**Product**
A gantry palletizing manipulator: an overhead machine with three straight axes that lifts goods from a conveyor and stacks them on pallets.

**Who needs it, and why**
- Packing plants whose people now lift heavy cartons and sacks by hand.
- Each plant's own fitters erect and service it, with a fork truck and ordinary tools.
- Volume: 40 machines a year.

**Work to be done**
- Payload 150 kg, gripper included.
- Tool positions: 4,000 mm along the row, 500 mm across it, and a tool face from 700 to 1,650 mm above the floor.
- Speeds: 1.2 m/s along, 0.8 m/s across, 0.4 m/s up and down.
- Repeatability ±0.5 mm at the tool.

**Site**
- Bay 6.0 x 2.2 m, with 4.4 m under the roof.
- Three 1,200 x 800 mm pallets stand in a row. Their long side stays open to pallet trucks over its whole length.
- A conveyor 800 mm wide and 700 mm high crosses under one end. The tool must reach its centre line, and no support may stand in its way.
- Concrete floor, not flat; indoors, with carton dust; fenced cell.
- Heaviest single lift during erection: 600 kg.

**Connections**
- Gripper to ISO 9409-1-125-6-M10, with air at 6 bar and signals.
- 380 V three-phase; motors rated 4.5 kW together.
- The control cabinet is supplied separately and stands behind the machine, near its middle.

**Safety and service**
- Stops to IEC 60204-1. The load stays up when power fails.
- For service, the lifting axis can be locked mechanically within 100 mm of any height.
- Two shifts a day, with a month between lubrication visits.

**Maker**
A mid-sized machine builder with general machining, fabrication, sheet-metal, assembly and finishing shops, and the trade's usual foundries, moulders, heat treaters, gear cutters and component dealers.

The designer's answer:

**What the brief really loads**

The payload is modest, but it hangs beside its support. I estimate 111 kg for the lifting ram, 104 kg for the saddle that guides it and 179 kg for the carriage with its arm. With the payload, 544 kg travels, 365 kg moves across and 261 kg goes up and down. The three cases that size the machine are the ram at its farthest reach, a run into an end stop, and a power failure with the load raised.

**Keeping the truck side open**

A bridge on two runways would carry the load between its supports. Its second runway and posts would stand on the truck side, so it loses. I use one beam on two columns, with a cantilever arm on a carriage. The columns are h-shaped, and their short legs point away from the pallets.

Column centres are 3,700 mm apart. The beam runs on past the far column, so the conveyor passes under the overhang. From the far floor plate's edge the ram can still travel 500 mm, and the conveyor's centre needs 400.

The ram works 400 to 1,000 mm from the beam's centre line. A telescopic lift would save height but needs a second set of guides. A plain ram, raised, tops out at 3,920 mm with its buffer, so the roof allows it.

**A beam that resists twist**

At full reach, 365 kg x 9.81 x 1.0 m gives 3.6 kN m, and the arm adds about 0.5. Bending is mild: 5.3 kN at mid-span deflects the beam about 0.6 mm at 10 MPa. Twist decides the section.

The beam is a closed box, 220 x 200 mm, with 10 mm chords and 8 mm webs. Its torsion constant is about 7.2 x 10^7 mm4; the same plates as an open section give about 2 x 10^5. At mid-span the box twists 0.0007 rad, or 0.7 mm at the ram. That droop repeats, so it can be taught out.

The arm is a 200 x 8 square tube. At its root it sees 3.6 kN x 0.85 m = 3.0 kN m, about 8 MPa.

**Columns on an uneven floor**

Posts are 220 x 8 square tube. Floor plates are grouted and anchored; levelling screws set each column, and shims round the M20 bolts then carry it. About the front anchors the moving load tips with 3.6 kN x 0.79 m = 2.8 kN m. The rear pair, 770 mm behind, would pull 3.7 kN even if the frame weighed nothing. A saddle that runs into its outer stop adds about 225 J / 25 mm = 9 kN on average, some 2.2 m up, for a moment; the pair must then hold about 30 kN, and more at the buffer's peak. That the bonded M16 anchors do so isn't shown yet: their strength in the plant's concrete has to be worked out before release. Three knee braces stiffen the frame along the beam.

**Guides for a load that hangs outside them**

The travel rails lie 180 mm apart. The overhang puts 4.1 kN m / 0.18 m / 2 = 11.4 kN on a block; weight and the ram's forward offset bring the worst to about 13.6 kN at rest. A travel end stop can nearly double that for a moment and adds some 11 kN of side load. Size 35 roller blocks are rated 74.5 kN dynamic and 175 kN static.

The cross rails are decided by a travel end stop. At an estimated 17 kN the carriage slows at up to 17,000 / 544 = 31 m/s2. With the ram low, the ram and the payload, taken at the tool face, then twist the saddle by about 9.6 kN m. Over rails 128 mm apart that is some 37 kN a block, and the straight push adds about 3. Size 25 ball blocks hold 36.5 kN static, so I use rollers at 72.7 kN. The lift blocks stand 435 mm apart and see about 14 kN, so balls serve there.

**One kind of drive on three axes**

A ball screw fails on the long axis. With a 40 mm lead, 1.2 m/s needs 1,800 rpm, but a 40 mm screw over 4 m whips near 300 rpm. A belt that long is springy, and on the lift its failure drops the load. Each axis therefore gets a helical rack and a 30-tooth pinion, 200 mm a turn, on a bought planetary reducer and servo motor.

- Travel: 4.8 N m x 7 x 0.96 / 0.0318 m = 1,010 N rated and 2,525 N peak. That accelerates 544 kg at 4.6 m/s2.
- Cross: 3.2 N m gives 680 N rated and 1,700 N peak, or 4.7 m/s2 on 365 kg.
- Lift: weight asks 261 x 9.81 = 2,560 N. The 6.4 N m motor through 20:1 gives 3,710 N. Its peak is 295 N m at the pinion, and the reducer is rated 300.

All three use the same design of drive plate. A jack screw draws it toward the rack, so a fitter sets the mesh without shims.

**Stopping, holding and locking**

The load asks 2,560 N x 0.0318 m / 20 = 4.1 N m at the lift motor, and its spring brake holds 12. At a stop the drives ramp down, the brakes close, and only then is torque removed.

Each axis meets a limit sensor 5 mm past its range and a hydraulic buffer at 10 mm. On travel, 533 J of motion and 126 J of motor push meet 1,360 J of capacity. On cross, 183 J of motion, 43 J of push and at most some 50 J from the rotor meet only 310 J, so that rotor's inertia must be confirmed. The travel buffers sit beside the beam, on the pallet side and within its length, which saves floor.

For service, a bolt in the saddle enters one of 21 holes in the ram, 60 mm apart.

**Making forty a year**

Forty machines do not repay patterns for castings of this length. Frame, arm and ram are laser-cut plate and sawn tube in S235, welded, stress-relieved, and then machined at their seats. The saddle plate is ground on both faces and has no welds to pull it. Trays and most brackets are folded sheet. The top stop is S355: an estimated 25 kN at 60 mm gives 131 MPa at the ram's edge.

**Cables, air and oil**

Lines rise near mid-span into the travel chain. Those for saddle and ram pass through the hollow arm to the cross chain, and the tool's air and signals go on by a third chain into the ram. A timed pump feeds twelve guide blocks and three felt pinions. One shot is 15 x 0.1 ml, so the 0.8 l tank holds 533 shots.

**Erection and service**

The order is floor plates, columns, beam, braces, racks and rails, carriage with its drive, saddle, ram, the other two drives, then trays and lines. The beam goes up bare, at about 445 kg. Each travel rail has a removable 1,200 mm end length, so blocks come off without lifting the main rail.

**Check against the brief**

- Payload 150 kg: to be tested. The guides, drives and main sections worked out above carry it with its centre at the tool face; a gripper that holds it lower adds to the end-stop loads. Each 100 mm puts 150 x 31 x 0.1 / 0.128 / 2 = 1,800 N more on a cross block, which has about 33 kN left; the sum has to be redone with the real gripper.
- Tool positions: met, with 4,450 along, 600 across, and 621 to 1,821 mm above the floor.
- Speeds: met, at 1.4, 1.0 and 0.5 m/s.
- Repeatability: to be tested. On travel, reducer play (0.05 mm) and tooth play (0.16 mm) come to about 0.2 mm.
- Bay and roof: met, at about 5.35 x 1.95 m and 3.92 m high.
- Conveyor: met, with 100 mm of reach to spare. The knee brace above it leaves about 600 mm of height for the goods.
- Truck side: met. Pallets centred under the ram's reach begin 300 mm from the beam's centre line. A cable tail coiled on that side would lie in their row, so its coil and plug lie under the beam and behind it, toward the cabinet, and come no more than about 160 mm in front of the centre line.
- Heaviest lift: met, at 445 kg.
- Erection by the plant's fitters: to be tested. Nothing is welded on site and the largest spanner is 55 mm, but the slinging from a fork truck has still to be planned.
- Gripper, air, signals and supply: met; the motors total 4.5 kW.
- Stops: to be tested with the cabinet.
- Load held at power failure: missed. The lift motor's brake holds 2.9 times the load, but it is one brake alone, and it acts through the reducer and the pinion. There is no separate fall arrester, and the buffers are not sized for a free fall. People enter the cell while the ram hangs raised, so before release it needs a second brake that acts on the ram itself and is tested to hold the load; the model has none. Its holding force, its room between the lift blocks, its release and its regular test have still to be worked out.
- Service lock: met, every 60 mm.
- Lubrication: a month of two shifts is about 350 hours, so one shot an hour meets it. Whether that is enough oil is to be tested.
- Carton dust: to be tested. Racks and rails are open, with wipers on the blocks only.

One margin on the lift is thin: its reducer, with 295 N m at peak against 300. Without the assumed losses it would be 320, so the drive's peak must be limited to 2.3 times its rated torque. The buffer that ends the ram's upward run takes an estimated 300 J, about 100 J of it from the motor's rotor. The M33 buffer of the cross axis, rated 310 J, would leave only 10 J for a heavier rotor. The lift therefore has the M45 size at both ends, rated 680 J, which leaves 380 on the way up. On the way down weight and motor push together, for about 430 J, which leaves 250.

design.py (build123d, millimetres) builds the pieces and their assembly, and ends with product, the parts list, where each made piece names the folder of its shop programs. Its other words: bodies: what moves as one, the first standing still; joins: how the copies of a body hold; joints: a tree, each at 0 in the pose drawn; loops: pins that close a linkage; couples: gears, screws, belts and cables; cables: drawn only; order: each copy with the way it comes from, and how far; show: about six seconds of the product at work; stands: false if it is held, hung or bolted down; mounted: what a wall, door or bench holds; carries: the load of its use; yearly: how many are made in a year; spec: the ratings, loads, sizes and flows of such a product; drives: what moves each axis; tools: tool points with their payload; tolerances: datums, sizes and fits that matter, by piece. Part 1 of 4:

FILE: design.py
"""Truss gantry palletizing manipulator for 150 kg: a welded beam on two h-columns, with three rack-driven slides."""
import math
from collections import defaultdict
from typing import NamedTuple

from build123d import *


UP, DOWN, RIGHT, LEFT, BACK, FRONT = (0, 0, 1), (0, 0, -1), (1, 0, 0), (-1, 0, 0), (0, 1, 0), (0, -1, 0)
STANDS, HANGS = (Align.CENTER, Align.CENTER, Align.MIN), (Align.CENTER, Align.CENTER, Align.MAX)

# Metric threads: pitch, clearance hole, counterbore, and the head and key of ISO 4762
PITCH = {5: 0.8, 6: 1, 8: 1.25, 10: 1.5, 12: 1.75, 16: 2, 20: 2.5}
CLEAR = {5: 5.5, 6: 6.6, 8: 9, 10: 11, 12: 14, 16: 17.5, 20: 22}
SUNK = {5: (10, 5.5), 6: (11, 7), 8: (14.5, 9), 10: (17.5, 11)}
CAP_HEAD = {5: (8.5, 4), 6: (10, 5), 8: (13, 6), 10: (16, 8), 12: (18, 10), 16: (24, 14), 20: (30, 17)}
PLATE_STOCK, FACED_T, PLATE_T = 25, 24.5, 24  # the heavy plates: as cut, ground on one side, ground on both
LEAD_IN = 0.5

# Columns
SPAN = 3700
FOOT_X = 175  # middle of the floor and base plates, from the post
FLOOR_L, FLOOR_W, ANCHOR_GRID = 820, 500, (770, 440)
BASE_L, BASE_W, BASE_PITCH = 700, 380, 320
GROUT_WINDOW = (240, 200)  # under the base plate
SHIM_W, SHIM_L, SHIM_T = 60, 100, 2
BASE_TOP = 2 * PLATE_STOCK + SHIM_T
POST, POST_WALL, POST_L = 220, 8, 1742
LIFTING_HOLE_D, LIFTING_HOLE_Z = 64, 1045
HAND_HOLE, HAND_HOLE_Z = (85, 190), 235
LEG, LEG_WALL, LEG_L, LEG_REACH = 140, 6, 940, 500
VENT_D, WIRE_HOLE_D = 6, 12
CAP, CAP_PITCH, CAP_DOWEL_D, CAP_DOWEL_Y = 330, 138, 12, 100
RISER_D = 60  # cable way from the post into the beam
GUSSET_W, GUSSET_H, GUSSET_T, GUSSET_TOE, GUSSET_OFFSET = 50, 190, 10, 6, 80
BRACE, BRACE_WALL, BRACE_RUN = 100, 6, 525  # at 45 degrees
BRACE_L = BRACE_RUN * math.sqrt(2)
BRACE_PLATE_L, BRACE_PLATE_T, BRACE_GRID = 200, 20, (170, 134)
BRACES = [(0, 0), (SPAN, 180), (SPAN, 0)]  # column, and the turn about its post

# Beam: a welded box that runs on past the far column
BEAM_Z = BASE_TOP + POST_L + 2 * FACED_T
BEAM_W, BEAM_H, BEAM_L, BEAM_Y = 220, 200, 5210, -140
BEAM_TOP, BEAM_MID = BEAM_Z + BEAM_H, BEAM_Y + BEAM_L / 2
CHORD_T, WEB_T = 10, 8
WEB_H = BEAM_H - 2 * CHORD_T
RIB_YS, RIB_HOLE_D, RIB_CLIP = (170, 680, 1490, 2300, 3020, 3600, 4380), 120, 15
WEB_BEVEL, PAD_BEVEL = 6, 4  # at 45 degrees, where a seam has no land for a fillet; the weld fills them, and those of the webs are dressed flush
END_T, EAR_X, EAR_H, EAR_R = 25, 35, 55, 15
OVAL_L, OVAL_H, OVAL_R, OVAL_Z = 136, 64, 26, BEAM_Z + 76
OVAL_YS = [15 + 1885 * k for k in range(3)]
EARTH_Y = OVAL_YS[1] - 25  # the earth screw, reached through the middle opening
SWITCH_YS, SWITCH_Z, SWITCH_LUGS = (100, 4710), BEAM_Z + 150, [(-29, 6), (-29, -20)]


class Guide(NamedTuple):
    """A profile rail with its flanged block, to ISO 12090-1."""
    rail_w: float
    rail_h: float
    waist: float
    pitch: float
    screw: int
    sink: float
    height: float
    gap: float
    width: float
    body: float
    flange: float
    length: float
    steel: float
    grid: tuple
    thread: int


ROLLER_35 = Guide(34, 31, 25, 80, 8, 12, 48, 6.5, 100, 64, 14, 152, 111.5, (62, 82), 10)  # travel: the long block
ROLLER_25 = Guide(23, 24, 16.6, 30, 6, 9, 36, 5.5, 70, 47, 14, 97.5, 65.5, (45, 57), 8)  # cross
BALL_25 = Guide(23, 22, 16.6, 60, 6, 9, 36, 5.5, 70, 47, 14, 84, 58, (45, 57), 8)  # lift
OIL_LEVEL, NIPPLE_L = 7, 12  # oil lines run this far off the plate that carries the blocks

# Helical racks and pinions, DIN 867 teeth
MODULE, PRESSURE_ANGLE, BACKLASH = 2, 20, 0.16
PINION_TEETH, FELT_TEETH, FEED_A_TURN = 30, 18, 200
TOOTH_PITCH = FEED_A_TURN / PINION_TEETH
HELIX_SLOPE = math.tan(math.acos(math.pi * MODULE / TOOTH_PITCH))  # 19.53 degrees
PINION_R, FELT_R = (teeth * TOOTH_PITCH / math.tau for teeth in (PINION_TEETH, FELT_TEETH))
RACK, RACK_L, RACK_PITCH, RACK_HOLE_Y, RACK_DOWEL_END, DOWEL_D = 24, 1000, 125, -14, 32, 6
PINION_W, PINION_L, PINION_HUB_D = 32, 59, 50
WASHER_D, WASHER_T, WASHER_SINK_D, PINION_SCREW, PINION_SCREW_HEAD = 40, 10, 27.4, 12, 26.88
FELT_W, FELT_OFFSET = 16, 115
AXLE_D, AXLE_L, AXLE_COLLAR_D, AXLE_COLLAR_L, AXLE_FLATS, AXLE_THREAD_L = 12, 16.5, 20, 18.5, 17, 15
AXLE_RELIEF_D, AXLE_RELIEF_L, AXLE_BORE_L, AXLE_OIL_D = 7.7, 3, 30, 3

# Drive units: reducer with a 110 pilot and a 32 shaft, servo motor with a 130 flange
PILOT_D, PILOT_PLAY, REDUCER_CIRCLE, MOTOR_CIRCLE = 110, 0.04, 130, 145
REDUCER, REDUCER_NECK_D, REDUCER_FLANGE_T, ADAPTER_L, MOTOR, MOTOR_FLANGE_T = 115, 102, 14, 66, 130, 14
SHAFT_D, SHAFT_L, SHAFT_REACH, JOURNAL_D = 32, 58, 88, 45
KEY_W, KEY_H, KEY_L, KEY_SEAT, KEY_WAY = 10, 8, 50, 5, 3.3  # DIN 6885 A
RING_D, STAGE_L, CARRIER_T = 90, 26, 6
MOTOR_SHAFT_D, MOTOR_SHAFT_L, ROTOR_D, STATOR_D, AIR_GAP, SHIELD_L, WINDING_L = 22, 55, 66, 112, 0.7, 22, 14
ENCODER_L, BRAKE_L, PLUG_D, PLUG_L, POWER_PLUG_Z, BRAKE_PLUG_Z = 45, 35, 26, 42, 32, 26
DRIVE_PLATE_W, DRIVE_PLATE_L, DRIVE_PLATE_T, DRIVE_GRID, DRIVE_SLOT = 140, 190, 21, (50, 160), 5
PINION_HOLE_D = 82
LUG_L, LUG, LUG_GAP, LUG_PITCH = 50, 20, 10, 30


class Drive(NamedTuple):
    """A servo motor on its reducer."""
    watts: int
    torque: float  # rated, N m
    case_l: float
    kilos: float
    brake: float  # spring-applied, N m
    stages: tuple  # ratios, from the output back
    reducer: str
    spread: float  # between the two taper roller bearings of its output
    plug_turn: float
    speed: float  # of the slide, mm a second


DRIVES = {"Travel": Drive(1500, 4.8, 125, 7.5, 12, (7,), "Reducer 7", 1, 0, 1400),
          "Cross": Drive(1000, 3.2, 100, 6, 8, (7,), "Reducer 7", 1, 90, 1000),
          "Lift": Drive(2000, 6.4, 145, 9, 12, (5, 4), "Reducer 20", 22, 90, 500)}
STAGE_EFFICIENCY, OVERLOAD = 0.96, 2.5


class Buffer(NamedTuple):
    """A hydraulic shock absorber with a threaded body, whose front is the dead stop."""
    thread: int
    body: float
    stroke: float
    button_d: float
    button_l: float
    nut_flats: float
    nut_h: float
    joules: int
    grams: int

    @property
    def reach(self):
        return self.stroke + self.button_l


# Each buffer stops its loaded slide from full speed with the motor still pushing at its peak
BIG_BUFFER, BUFFER, BUFFER_PITCH = Buffer(45, 120, 50, 30, 15, 55, 10, 1360, 1400), Buffer(33, 85, 25, 22, 12, 41, 8, 310, 500), 1.5
TOP_BUFFER = Buffer(45, 95, 25, 30, 15, 55, 10, 680, 1130)  # for both ends of the ram's way: down, weight and motor push together; up, the rotor counts
OVERRUN = 10  # from the end of a range to the buffer; the limit switch trips halfway

# Travel axis
TRAVEL_RANGE = (-2050, 2400)
MAIN_RAIL_L, END_RAIL_L = 4000, 1200  # butted at opposite ends of the beam; with the end length off, the blocks slide on and off
TRAVEL_RAIL_X, TRAVEL_RAIL_L = 90, MAIN_RAIL_L + END_RAIL_L
BEAM_PAD_STOCK, BEAM_PAD_T, BEAM_PAD_W, BEAM_PAD_SHIFT = 15, 11, 40, 3
BEAM_PADS = 5  # in a row under each rail: the mill takes no longer pad
BEAM_PAD_L = TRAVEL_RAIL_L / BEAM_PADS
TRAVEL_SEAT = BEAM_TOP + BEAM_PAD_T
RACK_PAD_W, RACK_PAD_STOCK, RACK_PAD_T, RACK_PAD_EDGE = 20, 20, 16, -6
RACK_DROP = BEAM_PAD_T + ROLLER_35.height - RACK_PAD_T  # from the carriage plate or the saddle's shelf down to the rack's seat
TRAVEL_RACKS, TRAVEL_RACK_Y = 5, -130
CARRIAGE_Y, CARRIAGE_Z = 2280, TRAVEL_SEAT + ROLLER_35.height
CARRIAGE_W, CARRIAGE_L, TRAVEL_BLOCK_PITCH = 300, 600, 450
TRAVEL_PINION = (-10, -145)
BLOCK_PORT_X, OIL_HOLE_D, ELBOW_H, ELBOW_REACH = 65, 25, 12, 18
OILER_L, OILER_W, OILER_T, OILER_PITCH = 60, 30, 20, 40
CAM_L, CAM_H, CAM_T, CAM_RAMP, CAM_TOE, CAM_PITCH, CAM_AT = 190, 22, 20, 25, 10, 90, (135, -50)
CARRIAGE_RIB_L, CARRIAGE_RIB_H, CARRIAGE_RIB_T, CARRIAGE_RIB_TOP, CARRIAGE_RIB_TOE = 90, 180, 12, 60, 24
FRONT_RIB_L, FRONT_RIB_T, FRONT_RIB_X = 155, 20, -135
STRINGER_H, STRINGER_T, STRINGER_X, JACK_WAY_D = 50, 15, 120, 16.5
STRIKER_L, STRIKER_W, STRIKER_T = 160, 100, 30
TRAVEL_BUFFER_X, TRAVEL_BUFFER_Z = -(CARRIAGE_W + STRIKER_T) / 2, BEAM_TOP - 60  # behind the beam
BUFFER_PLATE_L, BUFFER_PLATE_H, BUFFER_PLATE_T, BUFFER_GUSSET_L, BUFFER_GUSSET_PITCH = 95, 110, 20, 100, 90
HOME_LEAD = 300  # a home sensor's middle before each end of the range: the striker reaches it a braking distance ahead

# Cross axis: a cantilever arm on the carriage, and a saddle on the arm's face
RAM_X, RAM_NEAREST, RAM_FARTHEST = -755, -400, -1000
CROSS_RANGE = (RAM_FARTHEST - RAM_X, RAM_NEAREST - RAM_X)
ARM, ARM_WALL, ARM_TIP, ARM_L, ARM_CAP_T, ARM_CAP_INSET = 200, 8, -1270, 1405, 12, 4
ARM_Y, ARM_Z = 2360, CARRIAGE_Z + PLATE_T + ARM / 2
PAD_STOCK, PAD_T, PAD_W = 15, 12, 30
CROSS_RAIL_X, CROSS_RAIL_Z, CROSS_RAIL_L = -725, 64, 1090
CROSS_RACK_X, CROSS_RACK_Y = -1170, -50
ARM_INLET, ARM_OUTLET, ARM_WINDOW = (55, -27), (-470, 52), (110, 40)  # cable windows
CROSS_STOP_L, CROSS_STOP_W, CROSS_STOP_T, CROSS_STOP_GRID = 275, 100, 25, (140, 60)
INNER_BUFFER_Z, BUFFER_LAND = -50, 28  # below the arm's middle; from a buffer's axis to the edge of its stop
SADDLE_BACK = ARM_Y - ARM / 2 - PAD_T - ROLLER_25.height
SADDLE_LEFT, SADDLE_RIGHT, SADDLE_BOTTOM, SADDLE_TOP, SADDLE_CLIP = -235, 195, -190, 360, 70  # from the ram's and the arm's middles
CROSS_BLOCK_XS, CROSS_PINION_X = (-185, 130), -120
SHELF_L, SHELF_W, SHELF_Z = 265, 210, ARM / 2 + RACK_PAD_T + RACK_DROP
SHELF_X, SHELF_SCREWS, SHELF_PITCH, SHELF_DOWEL_PITCH = SADDLE_LEFT + SHELF_L / 2, 4, 75, 150
BACK_METER, FRONT_METER_X, SADDLE_OIL_X = (-30, 5), -175, -112
SADDLE_WINDOW, SADDLE_WINDOW_Z = (84, 46), 248
SENSOR_BOX_AT, SENSOR_BOX_L, SENSOR_BOX_W, SENSOR_BOX_H, SENSOR_BOX_PITCH = (-208, 0), 150, 50, 22, 132
CROSS_SENSOR_X, LIFT_SENSOR_Z, SENSOR_TRACKS = -200, -135, (74, 104, 134)
SENSOR_D, SENSOR_L, SENSOR_GAP, SENSOR_NOSE = 12, 60, 2, 20
FLAG_L, FLAG_W, FLAG_T, FLAG_PITCH = 50, 16, 10, 30
FLAG_LEAD, HOME_INSET = 30, 100  # a limit flag's middle past the range, a home flag's inside each end

# Lift axis
LIFT_RANGE = (0, 1200)
RAM, RAM_WALL, RAM_L, FLANGE_T, RAM_CAP_T = 180, 6, 2004, FACED_T, 15
RAM_DROP = 1605  # tool face below the arm's middle
RAM_Y, RAM_Z = SADDLE_BACK - PLATE_T - BALL_25.height - PAD_T - RAM / 2, ARM_Z - RAM_DROP
RAM_WINDOW, RAM_WINDOW_Z, WINDOW_R = (136, 320), 200, 10
RAM_INLET_D, RAM_INLET = 50, (-50, 1175)
RAM_SPARE_HOLES = [(-34, 1824), (-8, 1824), (57, 1824), (57, 1778)]
LIFT_MID_X, LIFT_RAIL_PITCH, LIFT_RAIL_Z, LIFT_RAIL_L = -18, 80, 1080, 1810  # the rails make room for the rack
LIFT_RACK_X, LIFT_RACK_Z, LIFT_RACK_L = 81, 490, 1500  # its pad lies on the flat of the tube
LIFT_BLOCK_ZS, LIFT_PINION_Z = (-145, 290), 260
SERVICE_BOLT_AT, SERVICE_BOLT_L, SERVICE_STROKE = (LIFT_MID_X, 220), 100, 25
SERVICE_THREAD, SERVICE_PITCH, SERVICE_THREAD_L, SERVICE_PIN_D, SERVICE_POINT = 27, 2, 64, 24, 6
SERVICE_FLATS, SERVICE_HEAD_H, SERVICE_RELIEF_L, SERVICE_NUT = 36, 17, 4, (41, 13.5)
LOCK_HOLE_D, LOCK_PITCH = 25, 60  # a row in the ram over the whole lift
TOP_STOP_X, TOP_STOP_W, TOP_STOP_HEEL, TOP_STOP_T, LANDING_W = 25, 110, -30, 25, 44
TOP_STOP_GRID, TOP_STOP_SCREWS_AT = (70, 60), (TOP_STOP_X, 32)
LOW_STOP_L, LOW_STOP_W, LOW_STOP_H, LOW_STOP_GRID, LOW_STOP_GRIP = 102, 60, 76, (74, 32), 28
BUFFER_OFF_RAM = PAD_T + BALL_25.height + PLATE_T / 2  # the lift buffers meet the middle of the saddle plate's edges
LANDING_Z = RAM_L - RAM_DROP - TOP_BUFFER.reach - OVERRUN
LOW_STOP_Z = RAM_DROP + SADDLE_BOTTOM - LIFT_RANGE[1] - OVERRUN - TOP_BUFFER.reach - LOW_STOP_W / 2
TOOL_RECESS_D, TOOL_RECESS_H, TOOL_BORE_D, TOOL_CIRCLE, TOOL_SCREWS, TOOL_PIN_D = 80, 6, 50, 125, 6, 10
AIR_PORT, AIR_THREAD, AIR_PITCH, TOOL_SOCKET_AT = (66, -66), 13.16, 1.337, (55, 90)  # G1/4, outside the tool's 160 plate
GUARD_W, GUARD_D, GUARD_H, GUARD_Z, GUARD_PITCH, GUARD_SCREWS = 102, 100, 240, 232, 66, 4


class Bend(NamedTuple):
    """A sheet bent to an L: outside lengths of its legs, its width, thickness and inside radius."""
    base: float
    leg: float
    width: float
    t: float
    r: float


class Chain(NamedTuple):
    """A cable drag chain of inner and outer links, and its end brackets."""
    name: str
    width: float
    inner: float
    height: float
    pitch: float
    end_l: float
    floor: float
    screw_pitch: float
    crossbar: float

    @property
    def pin_z(self):
        return self.height / 2 + LINK_PLAY

    def rise(self, folds):
        """The distance between its two runs when so many pins share the half turn."""
        return round(self.pitch / math.tan(math.pi / 2 / folds), 1)


# Drag chains, their trays and brackets
WIDE, SLIM = Chain("Wide", 116, 100, 45, 62.5, 70, 8, 60, 27), Chain("Slim", 84, 70, 30, 45, 50, 6, 44, 26)
LINK_PLAY, CROSSBAR_T, LINK_SWING = 0.4, 4, 32
TRAVEL_FOLDS, CROSS_FOLDS, LIFT_FOLDS = 7, 10, 7
TRAY_Z, TRAY_Y, TRAY_PITCH, TRAYS, TRAY_T, TRAY_PLAY = 1900, 297, 955, 5, 2, 5
TRAY = Bend(WIDE.width + TRAY_PLAY + 2 * TRAY_T, 62, TRAY_PITCH - 2, TRAY_T, 2)  # its walls guide the chain
TRAY_WINDOW, TRAY_GRID, TRAY_CHAIN_Y, TRAY_STUD_L = (94, 700), (80, TRAY_PITCH - 30), -400, 15
ARMLET_L, ARMLET_H, ARMLET_T, ARMLET_R = 245, 36, 6, 8  # the web of a tray bracket
TRAY_X = BEAM_W / 2 + ARMLET_L - TRAY.base / 2
ARMLET_ROOT_L, ARMLET_ROOT_H = 70, 48  # it is deeper at the beam
ARMLET_TAB, ARMLET_BOLT_Y, ARMLET_BOLT_PITCH, ARMLET_FLANGE, ARMLET_SEAM = 42, -16, 18, 70, 38
ARMLET_TOP = ARMLET_H + ARMLET_R + ARMLET_T
TRAVEL_ANCHOR_Y, TRAVEL_CHAIN_Z = TRAY_Y + TRAYS / 2 * TRAY_PITCH + TRAY_CHAIN_Y, TRAY_Z + TRAY.t + WIDE.pin_z
TRAVEL_TOW, TRAVEL_TOW_Y = Bend(200, 82, 230, 5, 5), TRAVEL_ANCHOR_Y + WIDE.pitch
TRAVEL_TOW_MID, TRAVEL_TOW_PITCH, TRAVEL_TOW_Z = 2260, 90, TRAY_Z + TRAY.t + WIDE.rise(TRAVEL_FOLDS)
CROSS_TRAY, CROSS_TRAY_LIP, CROSS_TRAY_X, CROSS_TRAY_PITCH, CROSS_TRAY_HOLE_Z = Bend(140, 58, 560, 3, 3), 28, -865, 240, 46
CROSS_CHAIN_Y, CROSS_CHAIN_Z = ARM_Y + ARM / 2 + CROSS_TRAY.base / 2, ARM_Z + ARM_OUTLET[1]
CROSS_TRAY_Z = ARM_OUTLET[1] - WIDE.pin_z - CROSS_TRAY.t
CROSS_TOW_X = -30
CROSS_ANCHOR_X = RAM_X + CROSS_TOW_X + 2 * WIDE.pitch
CROSS_TOW, CROSS_TOW_PITCH, CROSS_TOW_HOLE_Z = Bend(380, 104, 44, 10, 15), 22, 343
CROSS_TOW_Z = CROSS_TRAY_Z + CROSS_TRAY.t + WIDE.rise(CROSS_FOLDS)
LIFT_CHAIN_X, LIFT_ANCHOR_Z = -165, 330
LIFT_TOW_Z = RAM_DROP + LIFT_ANCHOR_Z - 15 * SLIM.pitch
LIFT_TOW_T, LIFT_TOW_AT, LIFT_TOW_GRID, LIFT_TOW_H = 6, (-36, 1143), (48, 48), 68
SENSOR_BRACKET, SENSOR_BRACKET_HOLE_X, SENSOR_BRACKET_PITCH = Bend(44, 152, 60, 6, 8), 30, 36
GUARD = Bend(GUARD_W, GUARD_D, GUARD_H, 3, 18)

# Oil pump on the near post
PUMP_Y, PUMP_Z, PUMP_W, PUMP_H, PUMP_BACK_T = 65, 1190, 180, 315, 12
PUMP_TOP_HOLES, PUMP_FOOT_HOLES = [(-50, 297), (15, 297)], [(60, -75), (60, -10)]
PUMP_SHELF, PUMP_SHELF_GRID, PUMP_SHELF_HOLE_Z = Bend(160, 120, 186, 5, 5), (140, 68), 64
SHELF_GUSSET_L, SHELF_GUSSET_H, SHELF_GUSSET_Y = 135, 100, 22
TANK_X, TANK_D, TANK_Z, TANK_H, TANK_LID_H = 132, 100, 165, 80, 50
METER_L, METER_PITCH, METER_REACH, METER_PORT, METER_SCREW_PITCH = 100, 16, 28, 58, 90


class Holes(NamedTuple):
    """A pattern of like holes, each from its spot on a face along way."""
    kind: str  # drilled, tapped, blind (tapped to a depth), reamed or pinned (reamed to a depth)
    d: float
    spots: list
    way: tuple
    depth: float
    head: tuple = (0, 0)  # counterbore: diameter, depth
    pitch: float = 0


def spaced(count, pitch, middle=0):
    return [middle + (k - (count - 1) / 2) * pitch for k in range(count)]


def grid(pitches, z, middle=(0, 0), counts=(2, 2)):
    return [(x, y, z) for x in spaced(counts[0], pitches[0], middle[0]) for y in spaced(counts[1], pitches[1], middle[1])]


def corners(circle, z):
    return grid((circle / math.sqrt(2),) * 2, z)


def bolt_circle(circle, count, z):
    """Evenly spaced, with the x axis midway between two."""
    turns = [(k + 0.5) * math.tau / count for k in range(count)]
    return [(circle / 2 * math.cos(turn), circle / 2 * math.sin(turn), z) for turn in turns]


def drilled(d, spots, depth, way=DOWN):
    return Holes("drilled", d, spots, way, depth)


def clear(screw, spots, depth, way=DOWN):
    return Holes("drilled", CLEAR[screw], spots, way, depth)


def sunk(screw, spots, depth, way=DOWN, head_depth=None):
    return Holes("drilled", CLEAR[screw], spots, way, depth, (SUNK[screw][0], head_depth or SUNK[screw][1]))


def tapped(screw, spots, depth, way=DOWN, pitch=None):
    return Holes("tapped", screw, spots, way, depth, pitch=pitch or PITCH[screw])


def blind(screw, spots, depth, way=DOWN):
    return Holes("blind", screw, spots, way, depth, pitch=PITCH[screw])


def reamed(d, spots, depth, way=DOWN):
    return Holes("reamed", d, spots, way, depth)


def pinned(d, spots, depth, way=DOWN):
    return Holes("pinned", d, spots, way, depth)


def buffer_hole(spot, depth, way=DOWN, buffer=BUFFER):
    return tapped(buffer.thread, [spot], depth, way, BUFFER_PITCH)


def tap_drill(holes):
    return round(holes.d - holes.pitch + 0.01, 1)


def core_depth(holes):
    return holes.depth + 3 * holes.pitch


def rail_stations(guide, length, middle=0):
    return spaced(int((length - 20) // guide.pitch) + 1, guide.pitch, middle)


def rack_stations(length):
    return spaced(length // RACK_PITCH, RACK_PITCH, length / 2)


def rack_dowels(length):
    """Two dowels in each length of rack."""
    starts = range(0, length, RACK_L)
    return [x for start in starts for x in (start + RACK_DOWEL_END, min(start + RACK_L, length) - RACK_DOWEL_END)]


def rail_holes(guide, length):
    return sunk(guide.screw, [(x, 0, guide.rail_h) for x in rail_stations(guide, length)], guide.rail_h, head_depth=guide.sink)


def block_holes(guide):
    return tapped(guide.thread, grid(guide.grid, guide.height), guide.flange)


def rack_holes(length):
    return {"screws": sunk(6, [(x, RACK_HOLE_Y, RACK) for x in rack_stations(length)], RACK),
            "dowels": reamed(DOWEL_D, [(x, RACK_HOLE_Y, RACK) for x in rack_dowels(length)], RACK)}


def rack_pad_holes(length, t):
    return {"screws": tapped(6, [(x - length / 2, RACK_HOLE_Y, t) for x in rack_stations(length)], t),
            "dowels": reamed(DOWEL_D, [(x - length / 2, RACK_HOLE_Y, t) for x in rack_dowels(length)], t)}


def rail_pad_holes(guide, length, t):
    return {"screws": tapped(guide.screw, [(x, 0, t) for x in rail_stations(guide, length)], t)}


def lug_holes(pinion, toward, z, way=DOWN):
    """For the jack lug, which stands before the drive plate on the rack's side."""
    middle, across = Vector(*pinion, z) + Vector(toward) * (DRIVE_PLATE_W / 2 + LUG_GAP + LUG / 2), Vector(toward).cross(Vector(UP))
    return tapped(8, [tuple(middle + across * side) for side in spaced(2, LUG_PITCH)], PLATE_T, way)


def switch_holes(ys, z, way):
    """In a web of the beam: two screws and the cable's hole for each switch."""
    return {"switches": tapped(5, [(y - way[2] * dy - BEAM_MID, SWITCH_Z + dz - WEB_Z, z) for y in ys for dy, dz in SWITCH_LUGS], WEB_T, way),
            "cables": drilled(WIRE_HOLE_D, [(y - BEAM_MID, SWITCH_Z - WEB_Z, z) for y in ys], WEB_T, way)}


def chain_end_holes(chain):
    return tapped(6, [(-chain.end_l / 2, y, -chain.pin_z) for y in spaced(2, chain.screw_pitch)], chain.floor, UP)


# Where the pinions stand, in the coordinates of the plates that carry them
TRAVEL_FELT = (TRAVEL_PINION[0] + PINION_R - FELT_R, -(CARRIAGE_L + OILER_W) / 2)
CROSS_PITCH_LINE = ARM_Y + CROSS_RACK_Y - SADDLE_BACK
CROSS_PINION, CROSS_FELT = (CROSS_PINION_X, CROSS_PITCH_LINE + PINION_R), (CROSS_PINION_X + FELT_OFFSET, CROSS_PITCH_LINE + FELT_R)
LIFT_PINION, LIFT_FELT = (LIFT_RACK_X + PINION_R, LIFT_PINION_Z), (LIFT_RACK_X + FELT_R, LIFT_PINION_Z - FELT_OFFSET)
TRAVEL_BLOCKS = [(x, y) for x, y, _ in grid((2 * TRAVEL_RAIL_X, TRAVEL_BLOCK_PITCH), 0)]
CROSS_BLOCKS = [(x, z) for z in spaced(2, 2 * CROSS_RAIL_Z) for x in CROSS_BLOCK_XS]
LIFT_RAIL_XS = spaced(2, LIFT_RAIL_PITCH, LIFT_MID_X)
LIFT_BLOCKS = [(x, z) for x in LIFT_RAIL_XS for z in LIFT_BLOCK_ZS]
HOME_YS = (ARM_Y + TRAVEL_RANGE[0] + HOME_LEAD, ARM_Y + TRAVEL_RANGE[1] - HOME_LEAD)
CAP_BOLTS = [(x, y) for x, y, _ in grid((CAP_PITCH, CAP_PITCH), 0, counts=(3, 3)) if x or y]
CAP_DOWELS = [(-CAP_PITCH, CAP_DOWEL_Y), (CAP_PITCH, -CAP_DOWEL_Y)]
ARMLET_YS = [TRAY_Y - ARMLET_SEAM + k * TRAY_PITCH for k in range(TRAYS + 1)]
ARMLET_BOLT_ZS = spaced(2, ARMLET_BOLT_PITCH, ARMLET_ROOT_H / 2)
WEB_Z = BEAM_Z + BEAM_H / 2
SENSOR_STANDOFF = FLAG_T + SENSOR_GAP + SENSOR_NOSE
CROSS_SENSOR_Z, LIFT_SENSOR_X = -ARM / 2 - SENSOR_STANDOFF, -RAM / 2 - SENSOR_STANDOFF
FLAG_TRACKS = (*SENSOR_TRACKS, SENSOR_TRACKS[-1])  # a limit flag at each end, then the two home flags on one track
FLAG_OFFSETS = (-FLAG_LEAD, FLAG_LEAD, HOME_INSET, -HOME_INSET)
LIFT_FLAG_ZS = [RAM_DROP + LIFT_SENSOR_Z - end - offset for end, offset in zip(2 * LIFT_RANGE, FLAG_OFFSETS)]
CROSS_FLAG_XS = [RAM_X + CROSS_SENSOR_X + end + offset for end, offset in zip(2 * CROSS_RANGE, FLAG_OFFSETS)]
BUFFER_OFF_ARM = PAD_T + ROLLER_25.height + PLATE_T / 2  # the cross buffers meet the middle of the saddle plate's edges

# The holes of each made piece, in its own coordinates
HOLES = {
    "Floor plate": {
        "anchors": clear(16, grid(ANCHOR_GRID, PLATE_STOCK), PLATE_STOCK),
        "grout": clear(16, grid(ANCHOR_GRID, PLATE_STOCK, counts=(2, 1)), PLATE_STOCK),
        "bolts": tapped(20, grid((BASE_PITCH,) * 2, PLATE_STOCK, counts=(3, 2)), PLATE_STOCK)},
    "Base plate": {
        "bolts": clear(20, grid((BASE_PITCH,) * 2, PLATE_STOCK, counts=(3, 2)), PLATE_STOCK),
        "levelling": tapped(16, grid((BASE_PITCH,) * 2, PLATE_STOCK), PLATE_STOCK)},
    "Post": {},
    "Pump post": {
        "shelf": tapped(8, [(POST / 2, y, z) for y, z, _ in grid(PUMP_SHELF_GRID, 0, (0, PUMP_Z - BASE_TOP - PUMP_SHELF_HOLE_Z))], POST_WALL, LEFT),
        "pump": tapped(8, [(POST / 2, PUMP_Y + y, PUMP_Z - BASE_TOP + z) for y, z in PUMP_TOP_HOLES], POST_WALL, LEFT),
        "cable": drilled(WIRE_HOLE_D, [(POST / 2, PUMP_Y / 2, PUMP_Z - BASE_TOP + PUMP_H / 2)], POST_WALL, LEFT)},
    "Short leg": {},
    "Crosspiece": {"vent": drilled(VENT_D, [(-LEG / 2, 0, LEG)], LEG_WALL, RIGHT)},
    "Cap plate": {
        "bolts": clear(16, [(x, y, FACED_T) for x, y in CAP_BOLTS], FACED_T),
        "dowels": reamed(CAP_DOWEL_D, [(x, y, FACED_T) for x, y in CAP_DOWELS], FACED_T)},
    "Beam foot": {
        "bolts": tapped(16, [(x, y, 0) for x, y in CAP_BOLTS], FACED_T, UP),
        "dowels": reamed(CAP_DOWEL_D, [(x, y, 0) for x, y in CAP_DOWELS], FACED_T, UP)},
    "Brace plate": {
        "bolts": clear(12, grid(BRACE_GRID, BRACE_PLATE_T), BRACE_PLATE_T),
        "vent": drilled(VENT_D, [(0, 0, BRACE_PLATE_T)], BRACE_PLATE_T)},
    "Brace pad": {"bolts": tapped(12, grid(BRACE_GRID, BRACE_PLATE_T), BRACE_PLATE_T)},
    "Beam front web": {
        "brackets": tapped(8, [(y + ARMLET_BOLT_Y - BEAM_MID, TRAY_Z - ARMLET_TOP + z - WEB_Z, WEB_T) for y in ARMLET_YS for z in ARMLET_BOLT_ZS], WEB_T),
        **switch_holes(SWITCH_YS, WEB_T, DOWN)},
    "Beam back web": {"earth": tapped(6, [(EARTH_Y - BEAM_MID, OVAL_Z - WEB_Z, 0)], WEB_T, UP), **switch_holes(HOME_YS, 0, UP)},
    "Travel rail pad": rail_pad_holes(ROLLER_35, BEAM_PAD_L, BEAM_PAD_T),
    "Travel rack pad": rack_pad_holes(RACK_L, RACK_PAD_T),
    "Cross rail pad": rail_pad_holes(ROLLER_25, CROSS_RAIL_L, PAD_T),
    "Cross rack pad": rack_pad_holes(RACK_L, RACK_PAD_T),
    "Lift rail pad": rail_pad_holes(BALL_25, LIFT_RAIL_L, PAD_T),
    "Lift rack pad": rack_pad_holes(LIFT_RACK_L, PAD_T),
    "Tray bracket": {
        "bolts": clear(8, [(ARMLET_T, ARMLET_BOLT_Y, z) for z in ARMLET_BOLT_ZS], ARMLET_T, LEFT),
        "trays": drilled(CLEAR[6], grid((TRAY_GRID[0], TRAY_PITCH - TRAY_GRID[1]), ARMLET_TOP, (TRAY_X - BEAM_W / 2, ARMLET_SEAM)), ARMLET_T)},
    "Chain tray": {
        "studs": drilled(5, grid(TRAY_GRID, TRAY.t, (TRAY.base / 2, 0)), TRAY.t),
        "chain": clear(6, [(x, TRAY_CHAIN_Y, 0) for x in spaced(2, WIDE.screw_pitch, TRAY.base / 2)], TRAY.t, UP)},
    "Pump shelf": {
        "post": clear(8, [(PUMP_SHELF.t, y, z) for y, z, _ in grid(PUMP_SHELF_GRID, 0, (0, PUMP_SHELF_HOLE_Z))], PUMP_SHELF.t, LEFT),
        "pump": clear(8, [(x, -PUMP_Y - y, PUMP_SHELF.t) for x, y in PUMP_FOOT_HOLES], PUMP_SHELF.t)},
    "Carriage plate": {
        "blocks": sunk(10, [spot for at in TRAVEL_BLOCKS for spot in grid(ROLLER_35.grid[::-1], PLATE_T, at)], PLATE_T),
        "pins": reamed(DOWEL_D, [(TRAVEL_RAIL_X - (ROLLER_35.width + DOWEL_D) / 2, y, 0) for y in spaced(2, TRAVEL_BLOCK_PITCH)], PLATE_T, UP),
        "drive": tapped(10, grid(DRIVE_GRID, PLATE_T, TRAVEL_PINION), PLATE_T),
        "lug": lug_holes(TRAVEL_PINION, RIGHT, PLATE_T),
        "oiler": blind(6, [(x, -CARRIAGE_L / 2, OILER_T / 2) for x in spaced(2, OILER_PITCH, TRAVEL_FELT[0])], 13, BACK),
        "oil": tapped(5, grid((2 * TRAVEL_RAIL_X, TRAVEL_BLOCK_PITCH + 2 * BLOCK_PORT_X), PLATE_T), PLATE_T),
        "cam": blind(6, [(CAM_AT[0], y, 0) for y in spaced(2, CAM_PITCH, CAM_AT[1])], 13, UP),
        "tow": blind(8, [(CARRIAGE_W / 2, y, PLATE_T / 2) for y in spaced(3, TRAVEL_TOW_PITCH, TRAVEL_TOW_MID - CARRIAGE_Y)], 18, LEFT)},
    "Front rib": {"buffer": buffer_hole((BUFFER_OFF_ARM, ARM / 2 + INNER_BUFFER_Z, FRONT_RIB_T), FRONT_RIB_T)},
    "Oiler bracket": {
        "screws": clear(6, [(x, -OILER_W / 2, OILER_T / 2) for x in spaced(2, OILER_PITCH)], OILER_W, BACK),
        "axle": tapped(10, [(0, 0, 0)], OILER_T, UP)},
    "Switch cam": {"screws": sunk(6, [(x, CAM_H, CAM_T / 2) for x in spaced(2, CAM_PITCH)], CAM_H, FRONT)},
    "Arm tube": {
        "under rails": drilled(8, [(x, -ARM / 2, z) for z in spaced(2, 2 * CROSS_RAIL_Z) for x in rail_stations(ROLLER_25, CROSS_RAIL_L, CROSS_RAIL_X)], ARM_WALL, BACK),
        "under rack": drilled(8, [(CROSS_RACK_X + x, CROSS_RACK_Y + RACK_HOLE_Y, ARM / 2) for x in rack_stations(RACK_L) + rack_dowels(RACK_L)], ARM_WALL),
        "oil": drilled(WIRE_HOLE_D, [(0, ARM / 2, ARM_OUTLET[1])], ARM_WALL, FRONT),
        "meter": tapped(5, [(METER_PITCH, y, ARM / 2) for y in spaced(2, METER_SCREW_PITCH)], ARM_WALL),
        "tray": tapped(6, [(x, ARM / 2, CROSS_TRAY_Z + CROSS_TRAY_HOLE_Z) for x in spaced(3, CROSS_TRAY_PITCH, CROSS_TRAY_X)], ARM_WALL, FRONT),
        "flags": tapped(5, [(x, SADDLE_BACK + track - ARM_Y, -ARM / 2) for at, track in zip(CROSS_FLAG_XS, FLAG_TRACKS) for x in spaced(2, FLAG_PITCH, at)], ARM_WALL, UP)},
    "Arm cap": {"stop": tapped(10, grid(CROSS_STOP_GRID, ARM_CAP_T), ARM_CAP_T)},
    "Cross stop": {
        "screws": clear(10, grid(CROSS_STOP_GRID, CROSS_STOP_T), CROSS_STOP_T),
        "buffer": buffer_hole((ARM / 2 + BUFFER_OFF_ARM, 0, 0), CROSS_STOP_T, UP)},
    "Travel tow bracket": {
        "screws": clear(8, [(TRAVEL_TOW.t, y, TRAVEL_TOW_Z - CARRIAGE_Z - PLATE_T / 2) for y in spaced(3, TRAVEL_TOW_PITCH)], TRAVEL_TOW.t, LEFT),
        "chain": clear(6, [(x, TRAVEL_TOW_MID - TRAVEL_TOW_Y, TRAVEL_TOW.t) for x in spaced(2, WIDE.screw_pitch, TRAY_X - CARRIAGE_W / 2)], TRAVEL_TOW.t)},
    "Cross tray": {
        "screws": clear(6, [(CROSS_TRAY.t, y, CROSS_TRAY_HOLE_Z) for y in spaced(3, CROSS_TRAY_PITCH)], CROSS_TRAY.t, LEFT),
        "chain": clear(6, [(x, CROSS_TRAY_X - CROSS_ANCHOR_X, 0) for x in spaced(2, WIDE.screw_pitch, CROSS_TRAY.base / 2)], CROSS_TRAY.t, UP)},
    "Cross tow bracket": {
        "screws": clear(8, [(CROSS_TOW.t, y, CROSS_TOW_Z - CROSS_TOW_HOLE_Z) for y in spaced(2, CROSS_TOW_PITCH)], CROSS_TOW.t, LEFT),
        "chain": clear(6, [(x, 0, CROSS_TOW.t) for x in spaced(2, WIDE.screw_pitch, CROSS_CHAIN_Y - SADDLE_BACK)], CROSS_TOW.t)},
    "Saddle plate": {
        "cross blocks": sunk(8, [spot for at in CROSS_BLOCKS for spot in grid(ROLLER_25.grid, PLATE_T, at)], PLATE_T),
        "cross pins": reamed(DOWEL_D, [(x + DOWEL_D, CROSS_RAIL_Z + (ROLLER_25.width + DOWEL_D) / 2, 0) for x in CROSS_BLOCK_XS], PLATE_T, UP),
        "lift blocks": sunk(8, [spot for at in LIFT_BLOCKS for spot in grid(BALL_25.grid[::-1], 0, at)], PLATE_T, UP),
        "lift pins": reamed(DOWEL_D, [(LIFT_RAIL_XS[0] - (BALL_25.width + DOWEL_D) / 2, z, PLATE_T) for z in LIFT_BLOCK_ZS], PLATE_T),
        "shelf": sunk(10, [(x, SHELF_Z + PLATE_T / 2, PLATE_T) for x in spaced(SHELF_SCREWS, SHELF_PITCH, SHELF_X)], PLATE_T),
        "shelf dowels": reamed(DOWEL_D, [(x, SHELF_Z + PLATE_T / 2, PLATE_T) for x in spaced(2, SHELF_DOWEL_PITCH, SHELF_X)], PLATE_T),
        "drive": tapped(10, grid(DRIVE_GRID, 0, LIFT_PINION), PLATE_T, UP),
        "lug": lug_holes(LIFT_PINION, LEFT, 0, UP),
        "oiler": tapped(10, [(*LIFT_FELT, PLATE_T)], PLATE_T),
        "oil": drilled(OIL_HOLE_D, [(SADDLE_OIL_X, BACK_METER[1], PLATE_T)], PLATE_T),
        "jack key": drilled(JACK_WAY_D, [(CROSS_PINION_X, SHELF_Z + PLATE_T + LUG / 2, PLATE_T)], PLATE_T),
        "service bolt": tapped(SERVICE_THREAD, [(*SERVICE_BOLT_AT, 0)], PLATE_T, UP, SERVICE_PITCH),
        "back meter": blind(5, [(x, BACK_METER[1] - METER_PITCH, 0) for x in spaced(2, METER_SCREW_PITCH, BACK_METER[0])], 10, UP),
        "front meter": blind(5, [(FRONT_METER_X - METER_PITCH, z, PLATE_T) for z in spaced(2, METER_SCREW_PITCH, LIFT_FELT[1])], 10),
        "sensor box": blind(5, [(SENSOR_BOX_AT[0], z, PLATE_T) for z in spaced(2, SENSOR_BOX_PITCH, SENSOR_BOX_AT[1])], 10),
        "cross sensors": blind(6, [(x, CROSS_SENSOR_Z - SENSOR_BRACKET_HOLE_X, 0) for x in spaced(2, SENSOR_BRACKET_PITCH, CROSS_SENSOR_X)], 11, UP),
        "lift sensors": blind(6, [(LIFT_SENSOR_X - SENSOR_BRACKET_HOLE_X, z, PLATE_T) for z in spaced(2, SENSOR_BRACKET_PITCH, LIFT_SENSOR_Z)], 11),
        "tow": tapped(8, [(x, CROSS_TOW_HOLE_Z, 0) for x in spaced(2, CROSS_TOW_PITCH, CROSS_TOW_X)], PLATE_T, UP),
        "chain": sunk(6, [(x, LIFT_ANCHOR_Z, 0) for x in spaced(2, SLIM.screw_pitch, LIFT_CHAIN_X)], PLATE_T, UP, head_depth=14),
        "guard": blind(5, [(SADDLE_RIGHT, z, PLATE_T / 2) for z in spaced(GUARD_SCREWS, GUARD_PITCH, GUARD_Z)], 10, LEFT)},
    "Saddle shelf": {
        "drive": tapped(10, grid(DRIVE_GRID[::-1], PLATE_T, CROSS_PINION), PLATE_T),
        "lug": lug_holes(CROSS_PINION, FRONT, PLATE_T),
        "screws": blind(10, [(x, 0, PLATE_T / 2) for x in spaced(SHELF_SCREWS, SHELF_PITCH, SHELF_X)], 21, BACK),
        "dowels": pinned(DOWEL_D, [(x, 0, PLATE_T / 2) for x in spaced(2, SHELF_DOWEL_PITCH, SHELF_X)], 14, BACK),
        "oiler": tapped(10, [(*CROSS_FELT, PLATE_T)], PLATE_T)},
    "Sensor bracket": {
        "screws": clear(6, [(SENSOR_BRACKET_HOLE_X, y, SENSOR_BRACKET.t) for y in spaced(2, SENSOR_BRACKET_PITCH)], SENSOR_BRACKET.t),
        "sensors": drilled(SENSOR_D + 0.5, [(SENSOR_BRACKET.t, 0, z) for z in SENSOR_TRACKS], SENSOR_BRACKET.t, LEFT)},
    "Pinion guard": {"screws": clear(5, [(0, y, GUARD_D - 10) for y in spaced(GUARD_SCREWS, GUARD_PITCH)], GUARD.t, RIGHT)},
    "Drive plate": {
        "reducer": sunk(8, corners(REDUCER_CIRCLE, 0), DRIVE_PLATE_T, UP),
        "jack": tapped(8, [(DRIVE_PLATE_W / 2, 0, LUG / 2)], (DRIVE_PLATE_W - PILOT_D) / 2 + 1, LEFT)},
    "Jack lug": {
        "screw": clear(8, [(LUG / 2, 0, LUG / 2)], LUG, LEFT),
        "feet": clear(8, [(0, y, LUG) for y in spaced(2, LUG_PITCH)], LUG)},
    "Sensor flag": {"screws": sunk(5, [(x, 0, FLAG_T) for x in spaced(2, FLAG_PITCH)], FLAG_T)},
    "Ram tube": {
        "under rails": drilled(8, [(x, RAM / 2, z) for x in LIFT_RAIL_XS for z in rail_stations(BALL_25, LIFT_RAIL_L, LIFT_RAIL_Z)], RAM_WALL, FRONT),
        "under rack": drilled(8, [(LIFT_RACK_X + RACK_HOLE_Y, RAM / 2, LIFT_RACK_Z + z) for z in rack_stations(LIFT_RACK_L) + rack_dowels(LIFT_RACK_L)], RAM_WALL, FRONT),
        "under stop": drilled(WIRE_HOLE_D, [(x, RAM / 2, z) for x, z, _ in grid(LOW_STOP_GRID, 0, (LIFT_MID_X, LOW_STOP_Z))], RAM_WALL, FRONT),
        "service bolt": drilled(LOCK_HOLE_D, [(SERVICE_BOLT_AT[0], RAM / 2, RAM_DROP + SERVICE_BOLT_AT[1] - lift) for lift in range(0, LIFT_RANGE[1] + 1, LOCK_PITCH)], RAM_WALL, FRONT),
        "tow": tapped(6, [(x, -RAM / 2, z) for x, z, _ in grid(LIFT_TOW_GRID, 0, LIFT_TOW_AT)], RAM_WALL, BACK),
        "valve mount": tapped(6, [(x, -RAM / 2, z) for x, z in RAM_SPARE_HOLES], RAM_WALL, BACK),
        "flags": tapped(5, [(-RAM / 2, SADDLE_BACK - PLATE_T - track - RAM_Y, z) for at, track in zip(LIFT_FLAG_ZS, FLAG_TRACKS) for z in spaced(2, FLAG_PITCH, at)], RAM_WALL, RIGHT),
        "socket": tapped(16, [(TOOL_SOCKET_AT[0], RAM / 2, TOOL_SOCKET_AT[1])], RAM_WALL, FRONT, pitch=1.5)},
    "Ram cap": {"stop": tapped(12, grid(TOP_STOP_GRID, RAM_CAP_T, TOP_STOP_SCREWS_AT), RAM_CAP_T)},
    "Tool flange": {
        "tool": tapped(10, bolt_circle(TOOL_CIRCLE, TOOL_SCREWS, 0), FLANGE_T, UP),
        "pin": reamed(TOOL_PIN_D, [(-TOOL_CIRCLE / 2, 0, 0)], FLANGE_T, UP),
        "air": tapped(AIR_THREAD, [(*AIR_PORT, 0)], FLANGE_T, UP, pitch=AIR_PITCH)},
    "Top stop": {
        "screws": clear(12, grid(TOP_STOP_GRID, TOP_STOP_T, TOP_STOP_SCREWS_AT), TOP_STOP_T),
        "buffer": buffer_hole((TOP_STOP_X, RAM / 2 + BUFFER_OFF_RAM, 0), TOP_STOP_T, UP, TOP_BUFFER)},
    "Low stop": {
        "screws": sunk(10, grid(LOW_STOP_GRID, LOW_STOP_H), LOW_STOP_H, head_depth=LOW_STOP_H - LOW_STOP_GRIP),
        "buffer": buffer_hole((0, LOW_STOP_W / 2, BUFFER_OFF_RAM - PAD_T), LOW_STOP_W, FRONT, TOP_BUFFER)},
    "Stop pad": {"screws": tapped(10, grid(LOW_STOP_GRID, PAD_T), PAD_T)},
    "Lift tow plate": {
        "screws": clear(6, grid(LIFT_TOW_GRID, LIFT_TOW_T), LIFT_TOW_T),
        "chain": clear(6, [(x, LIFT_TOW_Z - LIFT_TOW_AT[1], LIFT_TOW_T) for x in spaced(2, SLIM.screw_pitch, LIFT_CHAIN_X - LIFT_TOW_AT[0])], LIFT_TOW_T)},
}


# Features that many pieces share

def drill(*patterns):
    """Cuts hole patterns into the part that is being built."""
    for holes in patterns:
        with Locations(*[Plane(spot, z_dir=-Vector(holes.way)) for spot in holes.spots]):
            Cylinder(holes.d / 2, holes.depth, align=HANGS, mode=Mode.SUBTRACT)
            if holes.head[0]:
                Cylinder(holes.head[0] / 2, holes.head[1], align=HANGS, mode=Mode.SUBTRACT)
            if holes.kind == "blind":
                Cylinder(tap_drill(holes) / 2, core_depth(holes), align=HANGS, mode=Mode.SUBTRACT)
            if holes.kind == "pinned":
                with Locations((0, 0, -holes.depth)):
                    Cone(0, holes.d / 2, 0.3 * holes.d, align=HANGS, mode=Mode.SUBTRACT)
            if holes.kind in ("reamed", "pinned"):
                Cone(holes.d / 2, holes.d / 2 + LEAD_IN, LEAD_IN, align=HANGS, mode=Mode.SUBTRACT)


def disc(d, z0, z1, at=(0, 0), mode=Mode.ADD):
    with Locations((*at, z0)):
        Cylinder(d / 2, z1 - z0, align=STANDS, mode=mode)


def brick(xs, ys, zs, mode=Mode.ADD):
    with Locations((xs[0], ys[0], zs[0])):
        Box(xs[1] - xs[0], ys[1] - ys[0], zs[1] - zs[0], align=Align.MIN, mode=mode)


def peg(d, length, start, way, mode=Mode.ADD):
    with Locations(Plane(start, z_dir=way)):
        Cylinder(d / 2, length, align=STANDS, mode=mode)


def hexagon(across_flats, z0, z1, plane=Plane.XY):
    with BuildSketch(plane.offset(z0)) as flats:
        RegularPolygon(across_flats / 2, 6, major_radius=False)
    return extrude(flats.sketch, amount=z1 - z0, mode=Mode.PRIVATE)


def plate(length, width, t, piece=None, radius=0, middle=(0, 0), bore=0):
    """A rectangular plate on z = 0 with the holes of that piece."""
    with BuildPart() as part:
        with BuildSketch():
            with Locations(middle):
                RectangleRounded(length, width, radius) if radius else Rectangle(length, width)
            if bore:
                Circle(bore / 2, mode=Mode.SUBTRACT)
        extrude(amount=t)
        drill(*HOLES.get(piece, {}).values())
    return part.part


def gusset(length, height, t, toe, top=None, clip=8):
    """A triangular rib in the corner of x and y, clipped there to clear the weld."""
    with BuildPart() as part:
        with BuildSketch():
            Polygon((clip, 0), (length, 0), (length, toe), (top or toe, height), (0, height), (0, clip), align=None)
        extrude(amount=t)
    return part.part

def bevel_edges(size, length, ys, z):
    """Cuts weld bevels on the edges that run along x at these places, in the part that is being built."""
    with BuildSketch(Plane.YZ) as grooves:
        with Locations([(y, z) for y in ys]):
            RegularPolygon(size, 4)
    extrude(grooves.sketch, amount=length / 2, both=True, mode=Mode.SUBTRACT)


def square_tube(side, wall, start, end, plane=Plane.XY):
    """Cold-formed hollow section to EN 10219, along the plane's normal."""
    with BuildPart() as part:
        with BuildSketch(plane.offset(start)):
            RectangleRounded(side, side, 2 * wall)
            RectangleRounded(side - 2 * wall, side - 2 * wall, wall, mode=Mode.SUBTRACT)
        extrude(amount=end - start)
    return part.part


def bent(bend, piece=None, lip=0):
    """A sheet with its base on z = 0 toward +x and its leg up at x = 0; a lip makes it a U."""
    with BuildPart() as part:
        with BuildSketch(Plane.XZ) as section:
            Rectangle(bend.base, bend.t, align=Align.MIN)
            Rectangle(bend.t, bend.leg, align=Align.MIN)
            folds = [(0, bend.t)]
            if lip:
                with Locations((bend.base - bend.t, 0)):
                    Rectangle(bend.t, lip, align=Align.MIN)
                folds.append((bend.base, bend.base - bend.t))
            for outside, inside in folds:
                fillet(section.vertices().sort_by_distance((inside, bend.t, 0))[0], bend.r)
                fillet(section.vertices().sort_by_distance((outside, 0, 0))[0], bend.r + bend.t)
        extrude(amount=bend.width / 2, both=True)
        drill(*HOLES.get(piece, {}).values())
    return part.part


# Columns

def make_floor_plate():
    """It is bedded level in grout, poured through its windows and holes, before the anchors are tightened."""
    with BuildPart() as floor:
        add(plate(FLOOR_L, FLOOR_W, PLATE_STOCK, "Floor plate", radius=5))
        with BuildSketch():
            with GridLocations(BASE_PITCH, 0, 2, 1):
                RectangleRounded(*GROUT_WINDOW, 2 * WINDOW_R)
        extrude(amount=PLATE_STOCK, mode=Mode.SUBTRACT)
    return floor.part


def make_base_shim():
    """The jacks only set the column level; then a shim, picked to fill the gap, slides in round each bolt and carries the load."""
    with BuildPart() as shim:
        with BuildSketch():
            with Locations((0, (BASE_W - BASE_PITCH - SHIM_L) / 2)):
                RectangleRounded(SHIM_W, SHIM_L, 5)
            with Locations((0, -SHIM_L / 2)):
                SlotCenterToCenter(SHIM_L, CLEAR[20], rotation=90, mode=Mode.SUBTRACT)
        extrude(amount=SHIM_T)
    return shim.part


def make_base_plate():
    return plate(BASE_L, BASE_W, PLATE_STOCK, "Base plate", radius=5)


def make_post():
    with BuildPart() as post:
        add(square_tube(POST, POST_WALL, 0, POST_L))
        with BuildSketch(Plane.XZ):
            with Locations((0, LIFTING_HOLE_Z)):
                Circle(LIFTING_HOLE_D / 2)
            with Locations((0, HAND_HOLE_Z)):
                SlotOverall(HAND_HOLE[1], HAND_HOLE[0], rotation=90)
        extrude(amount=POST / 2, both=True, mode=Mode.SUBTRACT)
    return post.part


def make_pump_post():
    with BuildPart() as post:
        add(make_post())
        drill(*HOLES["Pump post"].values())
    return post.part


def mitred_leg(length, piece):
    """A tube along z, mitred at its top so that its +x wall is the long one."""
    with BuildPart() as leg:
        add(square_tube(LEG, LEG_WALL, 0, length + 1))
        split(bisect_by=Plane((0, 0, length - LEG / 2), z_dir=(-1, 0, 1)), keep=Keep.BOTTOM)
        drill(*HOLES[piece].values())
    return leg.part


def make_short_leg():
    return mitred_leg(LEG_L, "Short leg")


def make_crosspiece():
    return mitred_leg(LEG_REACH - POST / 2, "Crosspiece")


def make_cap_plate():
    """Like the beam's foot it is faced on the finished weldment; the column is jacked and shimmed until the two lie flat on each other."""
    return plate(CAP, CAP, FACED_T, "Cap plate", bore=RISER_D)


def make_cap_gusset():
    return gusset(GUSSET_W, GUSSET_H, GUSSET_T, GUSSET_TOE)


def make_knee_brace():
    """It is welded to its plates in place, at the trial erection, so that it pulls nothing into the levelled beam."""
    with BuildPart() as brace:
        add(square_tube(BRACE, BRACE_WALL, -BRACE, BRACE_L + BRACE))
        split(bisect_by=Plane((0, 0, 0), z_dir=(1, 0, 1)), keep=Keep.TOP)
        split(bisect_by=Plane((0, 0, BRACE_L), z_dir=(-1, 0, 1)), keep=Keep.BOTTOM)
    return brace.part


def make_brace_plate():
    return plate(POST, BRACE_PLATE_L, BRACE_PLATE_T, "Brace plate", radius=3)


def make_brace_pad():
    return plate(POST, BRACE_PLATE_L, BRACE_PLATE_T, "Brace pad", radius=3)


def make_pump_shelf():
    return bent(PUMP_SHELF, "Pump shelf")


def make_shelf_gusset():
    return gusset(SHELF_GUSSET_L, SHELF_GUSSET_H, PUMP_SHELF.t, GUSSET_TOE)


# Beam

def make_beam_foot():
    return plate(CAP, CAP, FACED_T, "Beam foot", bore=RISER_D)


def make_beam_bottom():
    with BuildPart() as chord:
        with BuildSketch():
            Rectangle(BEAM_L, BEAM_W)
            with Locations((-BEAM_MID, 0), (SPAN - BEAM_MID, 0)):
                Circle(RISER_D / 2, mode=Mode.SUBTRACT)
        extrude(amount=CHORD_T)
    return chord.part


def make_beam_top():
    """Under each screw and rack dowel is a larger hole, where drill and tap run out."""
    racks = TRAVEL_RACKS * RACK_L
    with BuildPart() as chord:
        with BuildSketch():
            Rectangle(BEAM_L, BEAM_W)
            with Locations([(x, y) for x in rail_stations(ROLLER_35, TRAVEL_RAIL_L) for y in spaced(2, 2 * TRAVEL_RAIL_X)],
                           [(TRAVEL_RACK_Y + x - BEAM_MID, RACK_HOLE_Y - TRAVEL_PINION[0] - PINION_R) for x in rack_stations(racks) + rack_dowels(racks)]):
                Circle(CHORD_T / 2, mode=Mode.SUBTRACT)
        extrude(amount=CHORD_T)
    return chord.part


def make_beam_front_web():
    with BuildPart() as web:
        with BuildSketch():
            Rectangle(BEAM_L, WEB_H)
            with Locations([(y - BEAM_MID, OVAL_Z - WEB_Z) for y in OVAL_YS]):
                RectangleRounded(OVAL_L, OVAL_H, OVAL_R, mode=Mode.SUBTRACT)
        extrude(amount=WEB_T)
        bevel_edges(WEB_BEVEL, BEAM_L, spaced(2, WEB_H), WEB_T)
        drill(*HOLES["Beam front web"].values())
    return web.part


def make_beam_back_web():
    with BuildPart() as web:
        add(plate(BEAM_L, WEB_H, WEB_T, "Beam back web"))
        bevel_edges(WEB_BEVEL, BEAM_L, spaced(2, WEB_H), 0)
    return web.part


def make_beam_rib():
    with BuildPart() as rib:
        with BuildSketch() as outline:
            Rectangle(BEAM_W - 2 * WEB_T, WEB_H)
            chamfer(outline.vertices(), RIB_CLIP)
            Circle(RIB_HOLE_D / 2, mode=Mode.SUBTRACT)
        extrude(amount=WEB_T)
    return rib.part


def make_beam_end_plate():
    """Its ear stands before the master rail, so that no block can run off it; it is welded on once the seats are ground."""
    with BuildPart() as end:
        with BuildSketch() as outline:
            Rectangle(BEAM_W, BEAM_H)
            with Locations((EAR_X, BEAM_H / 2)):
                Rectangle(BEAM_W / 2 - EAR_X, EAR_H, align=Align.MIN)
            fillet(outline.vertices().group_by(Axis.Y)[-1], 5)
            fillet(outline.vertices().sort_by_distance((EAR_X, BEAM_H / 2, 0))[0], EAR_R)
        extrude(amount=END_T)
    return end.part


def make_buffer_plate():
    """It stands out from the beam's back web and holds a travel buffer between two nuts."""
    root = -BEAM_W / 2 - TRAVEL_BUFFER_X
    return plate(BUFFER_PLATE_L, BUFFER_PLATE_H, BUFFER_PLATE_T, middle=(root - BUFFER_PLATE_L / 2, 0), bore=BIG_BUFFER.thread + 1)


def make_buffer_gusset():
    return gusset(BUFFER_GUSSET_L, BUFFER_PLATE_L - GUSSET_T, GUSSET_T, GUSSET_TOE)


def rack_pad(length, t, piece):
    """Its flanks stay as welded, so it lies well behind the tips of the pinion's teeth; y = 0 is the pitch line."""
    return plate(length, RACK_PAD_W, t, piece, middle=(0, RACK_PAD_EDGE - RACK_PAD_W / 2))


def shouldered_pad(guide, length, piece, width=PAD_W, stock=PAD_STOCK, t=PAD_T, shift=0):
    """The seat of a rail, with a shoulder on its +y side."""
    with BuildPart() as pad:
        with Locations((0, shift)):
            Box(length, width, stock, align=STANDS)
        brick((-length / 2, length / 2), (shift - width / 2, guide.rail_w / 2), (t, stock), Mode.SUBTRACT)
        drill(*HOLES[piece].values())
    return pad.part


def make_travel_rail_pad():
    """Its shoulder lines up both lengths of the rail at their joint."""
    with BuildPart() as pad:
        add(shouldered_pad(ROLLER_35, BEAM_PAD_L, "Travel rail pad", BEAM_PAD_W, BEAM_PAD_STOCK, BEAM_PAD_T, BEAM_PAD_SHIFT))
        bevel_edges(PAD_BEVEL, BEAM_PAD_L, [BEAM_PAD_SHIFT - BEAM_PAD_W / 2], 0)
    return pad.part


def make_travel_rack_pad():
    return rack_pad(RACK_L, RACK_PAD_T, "Travel rack pad")
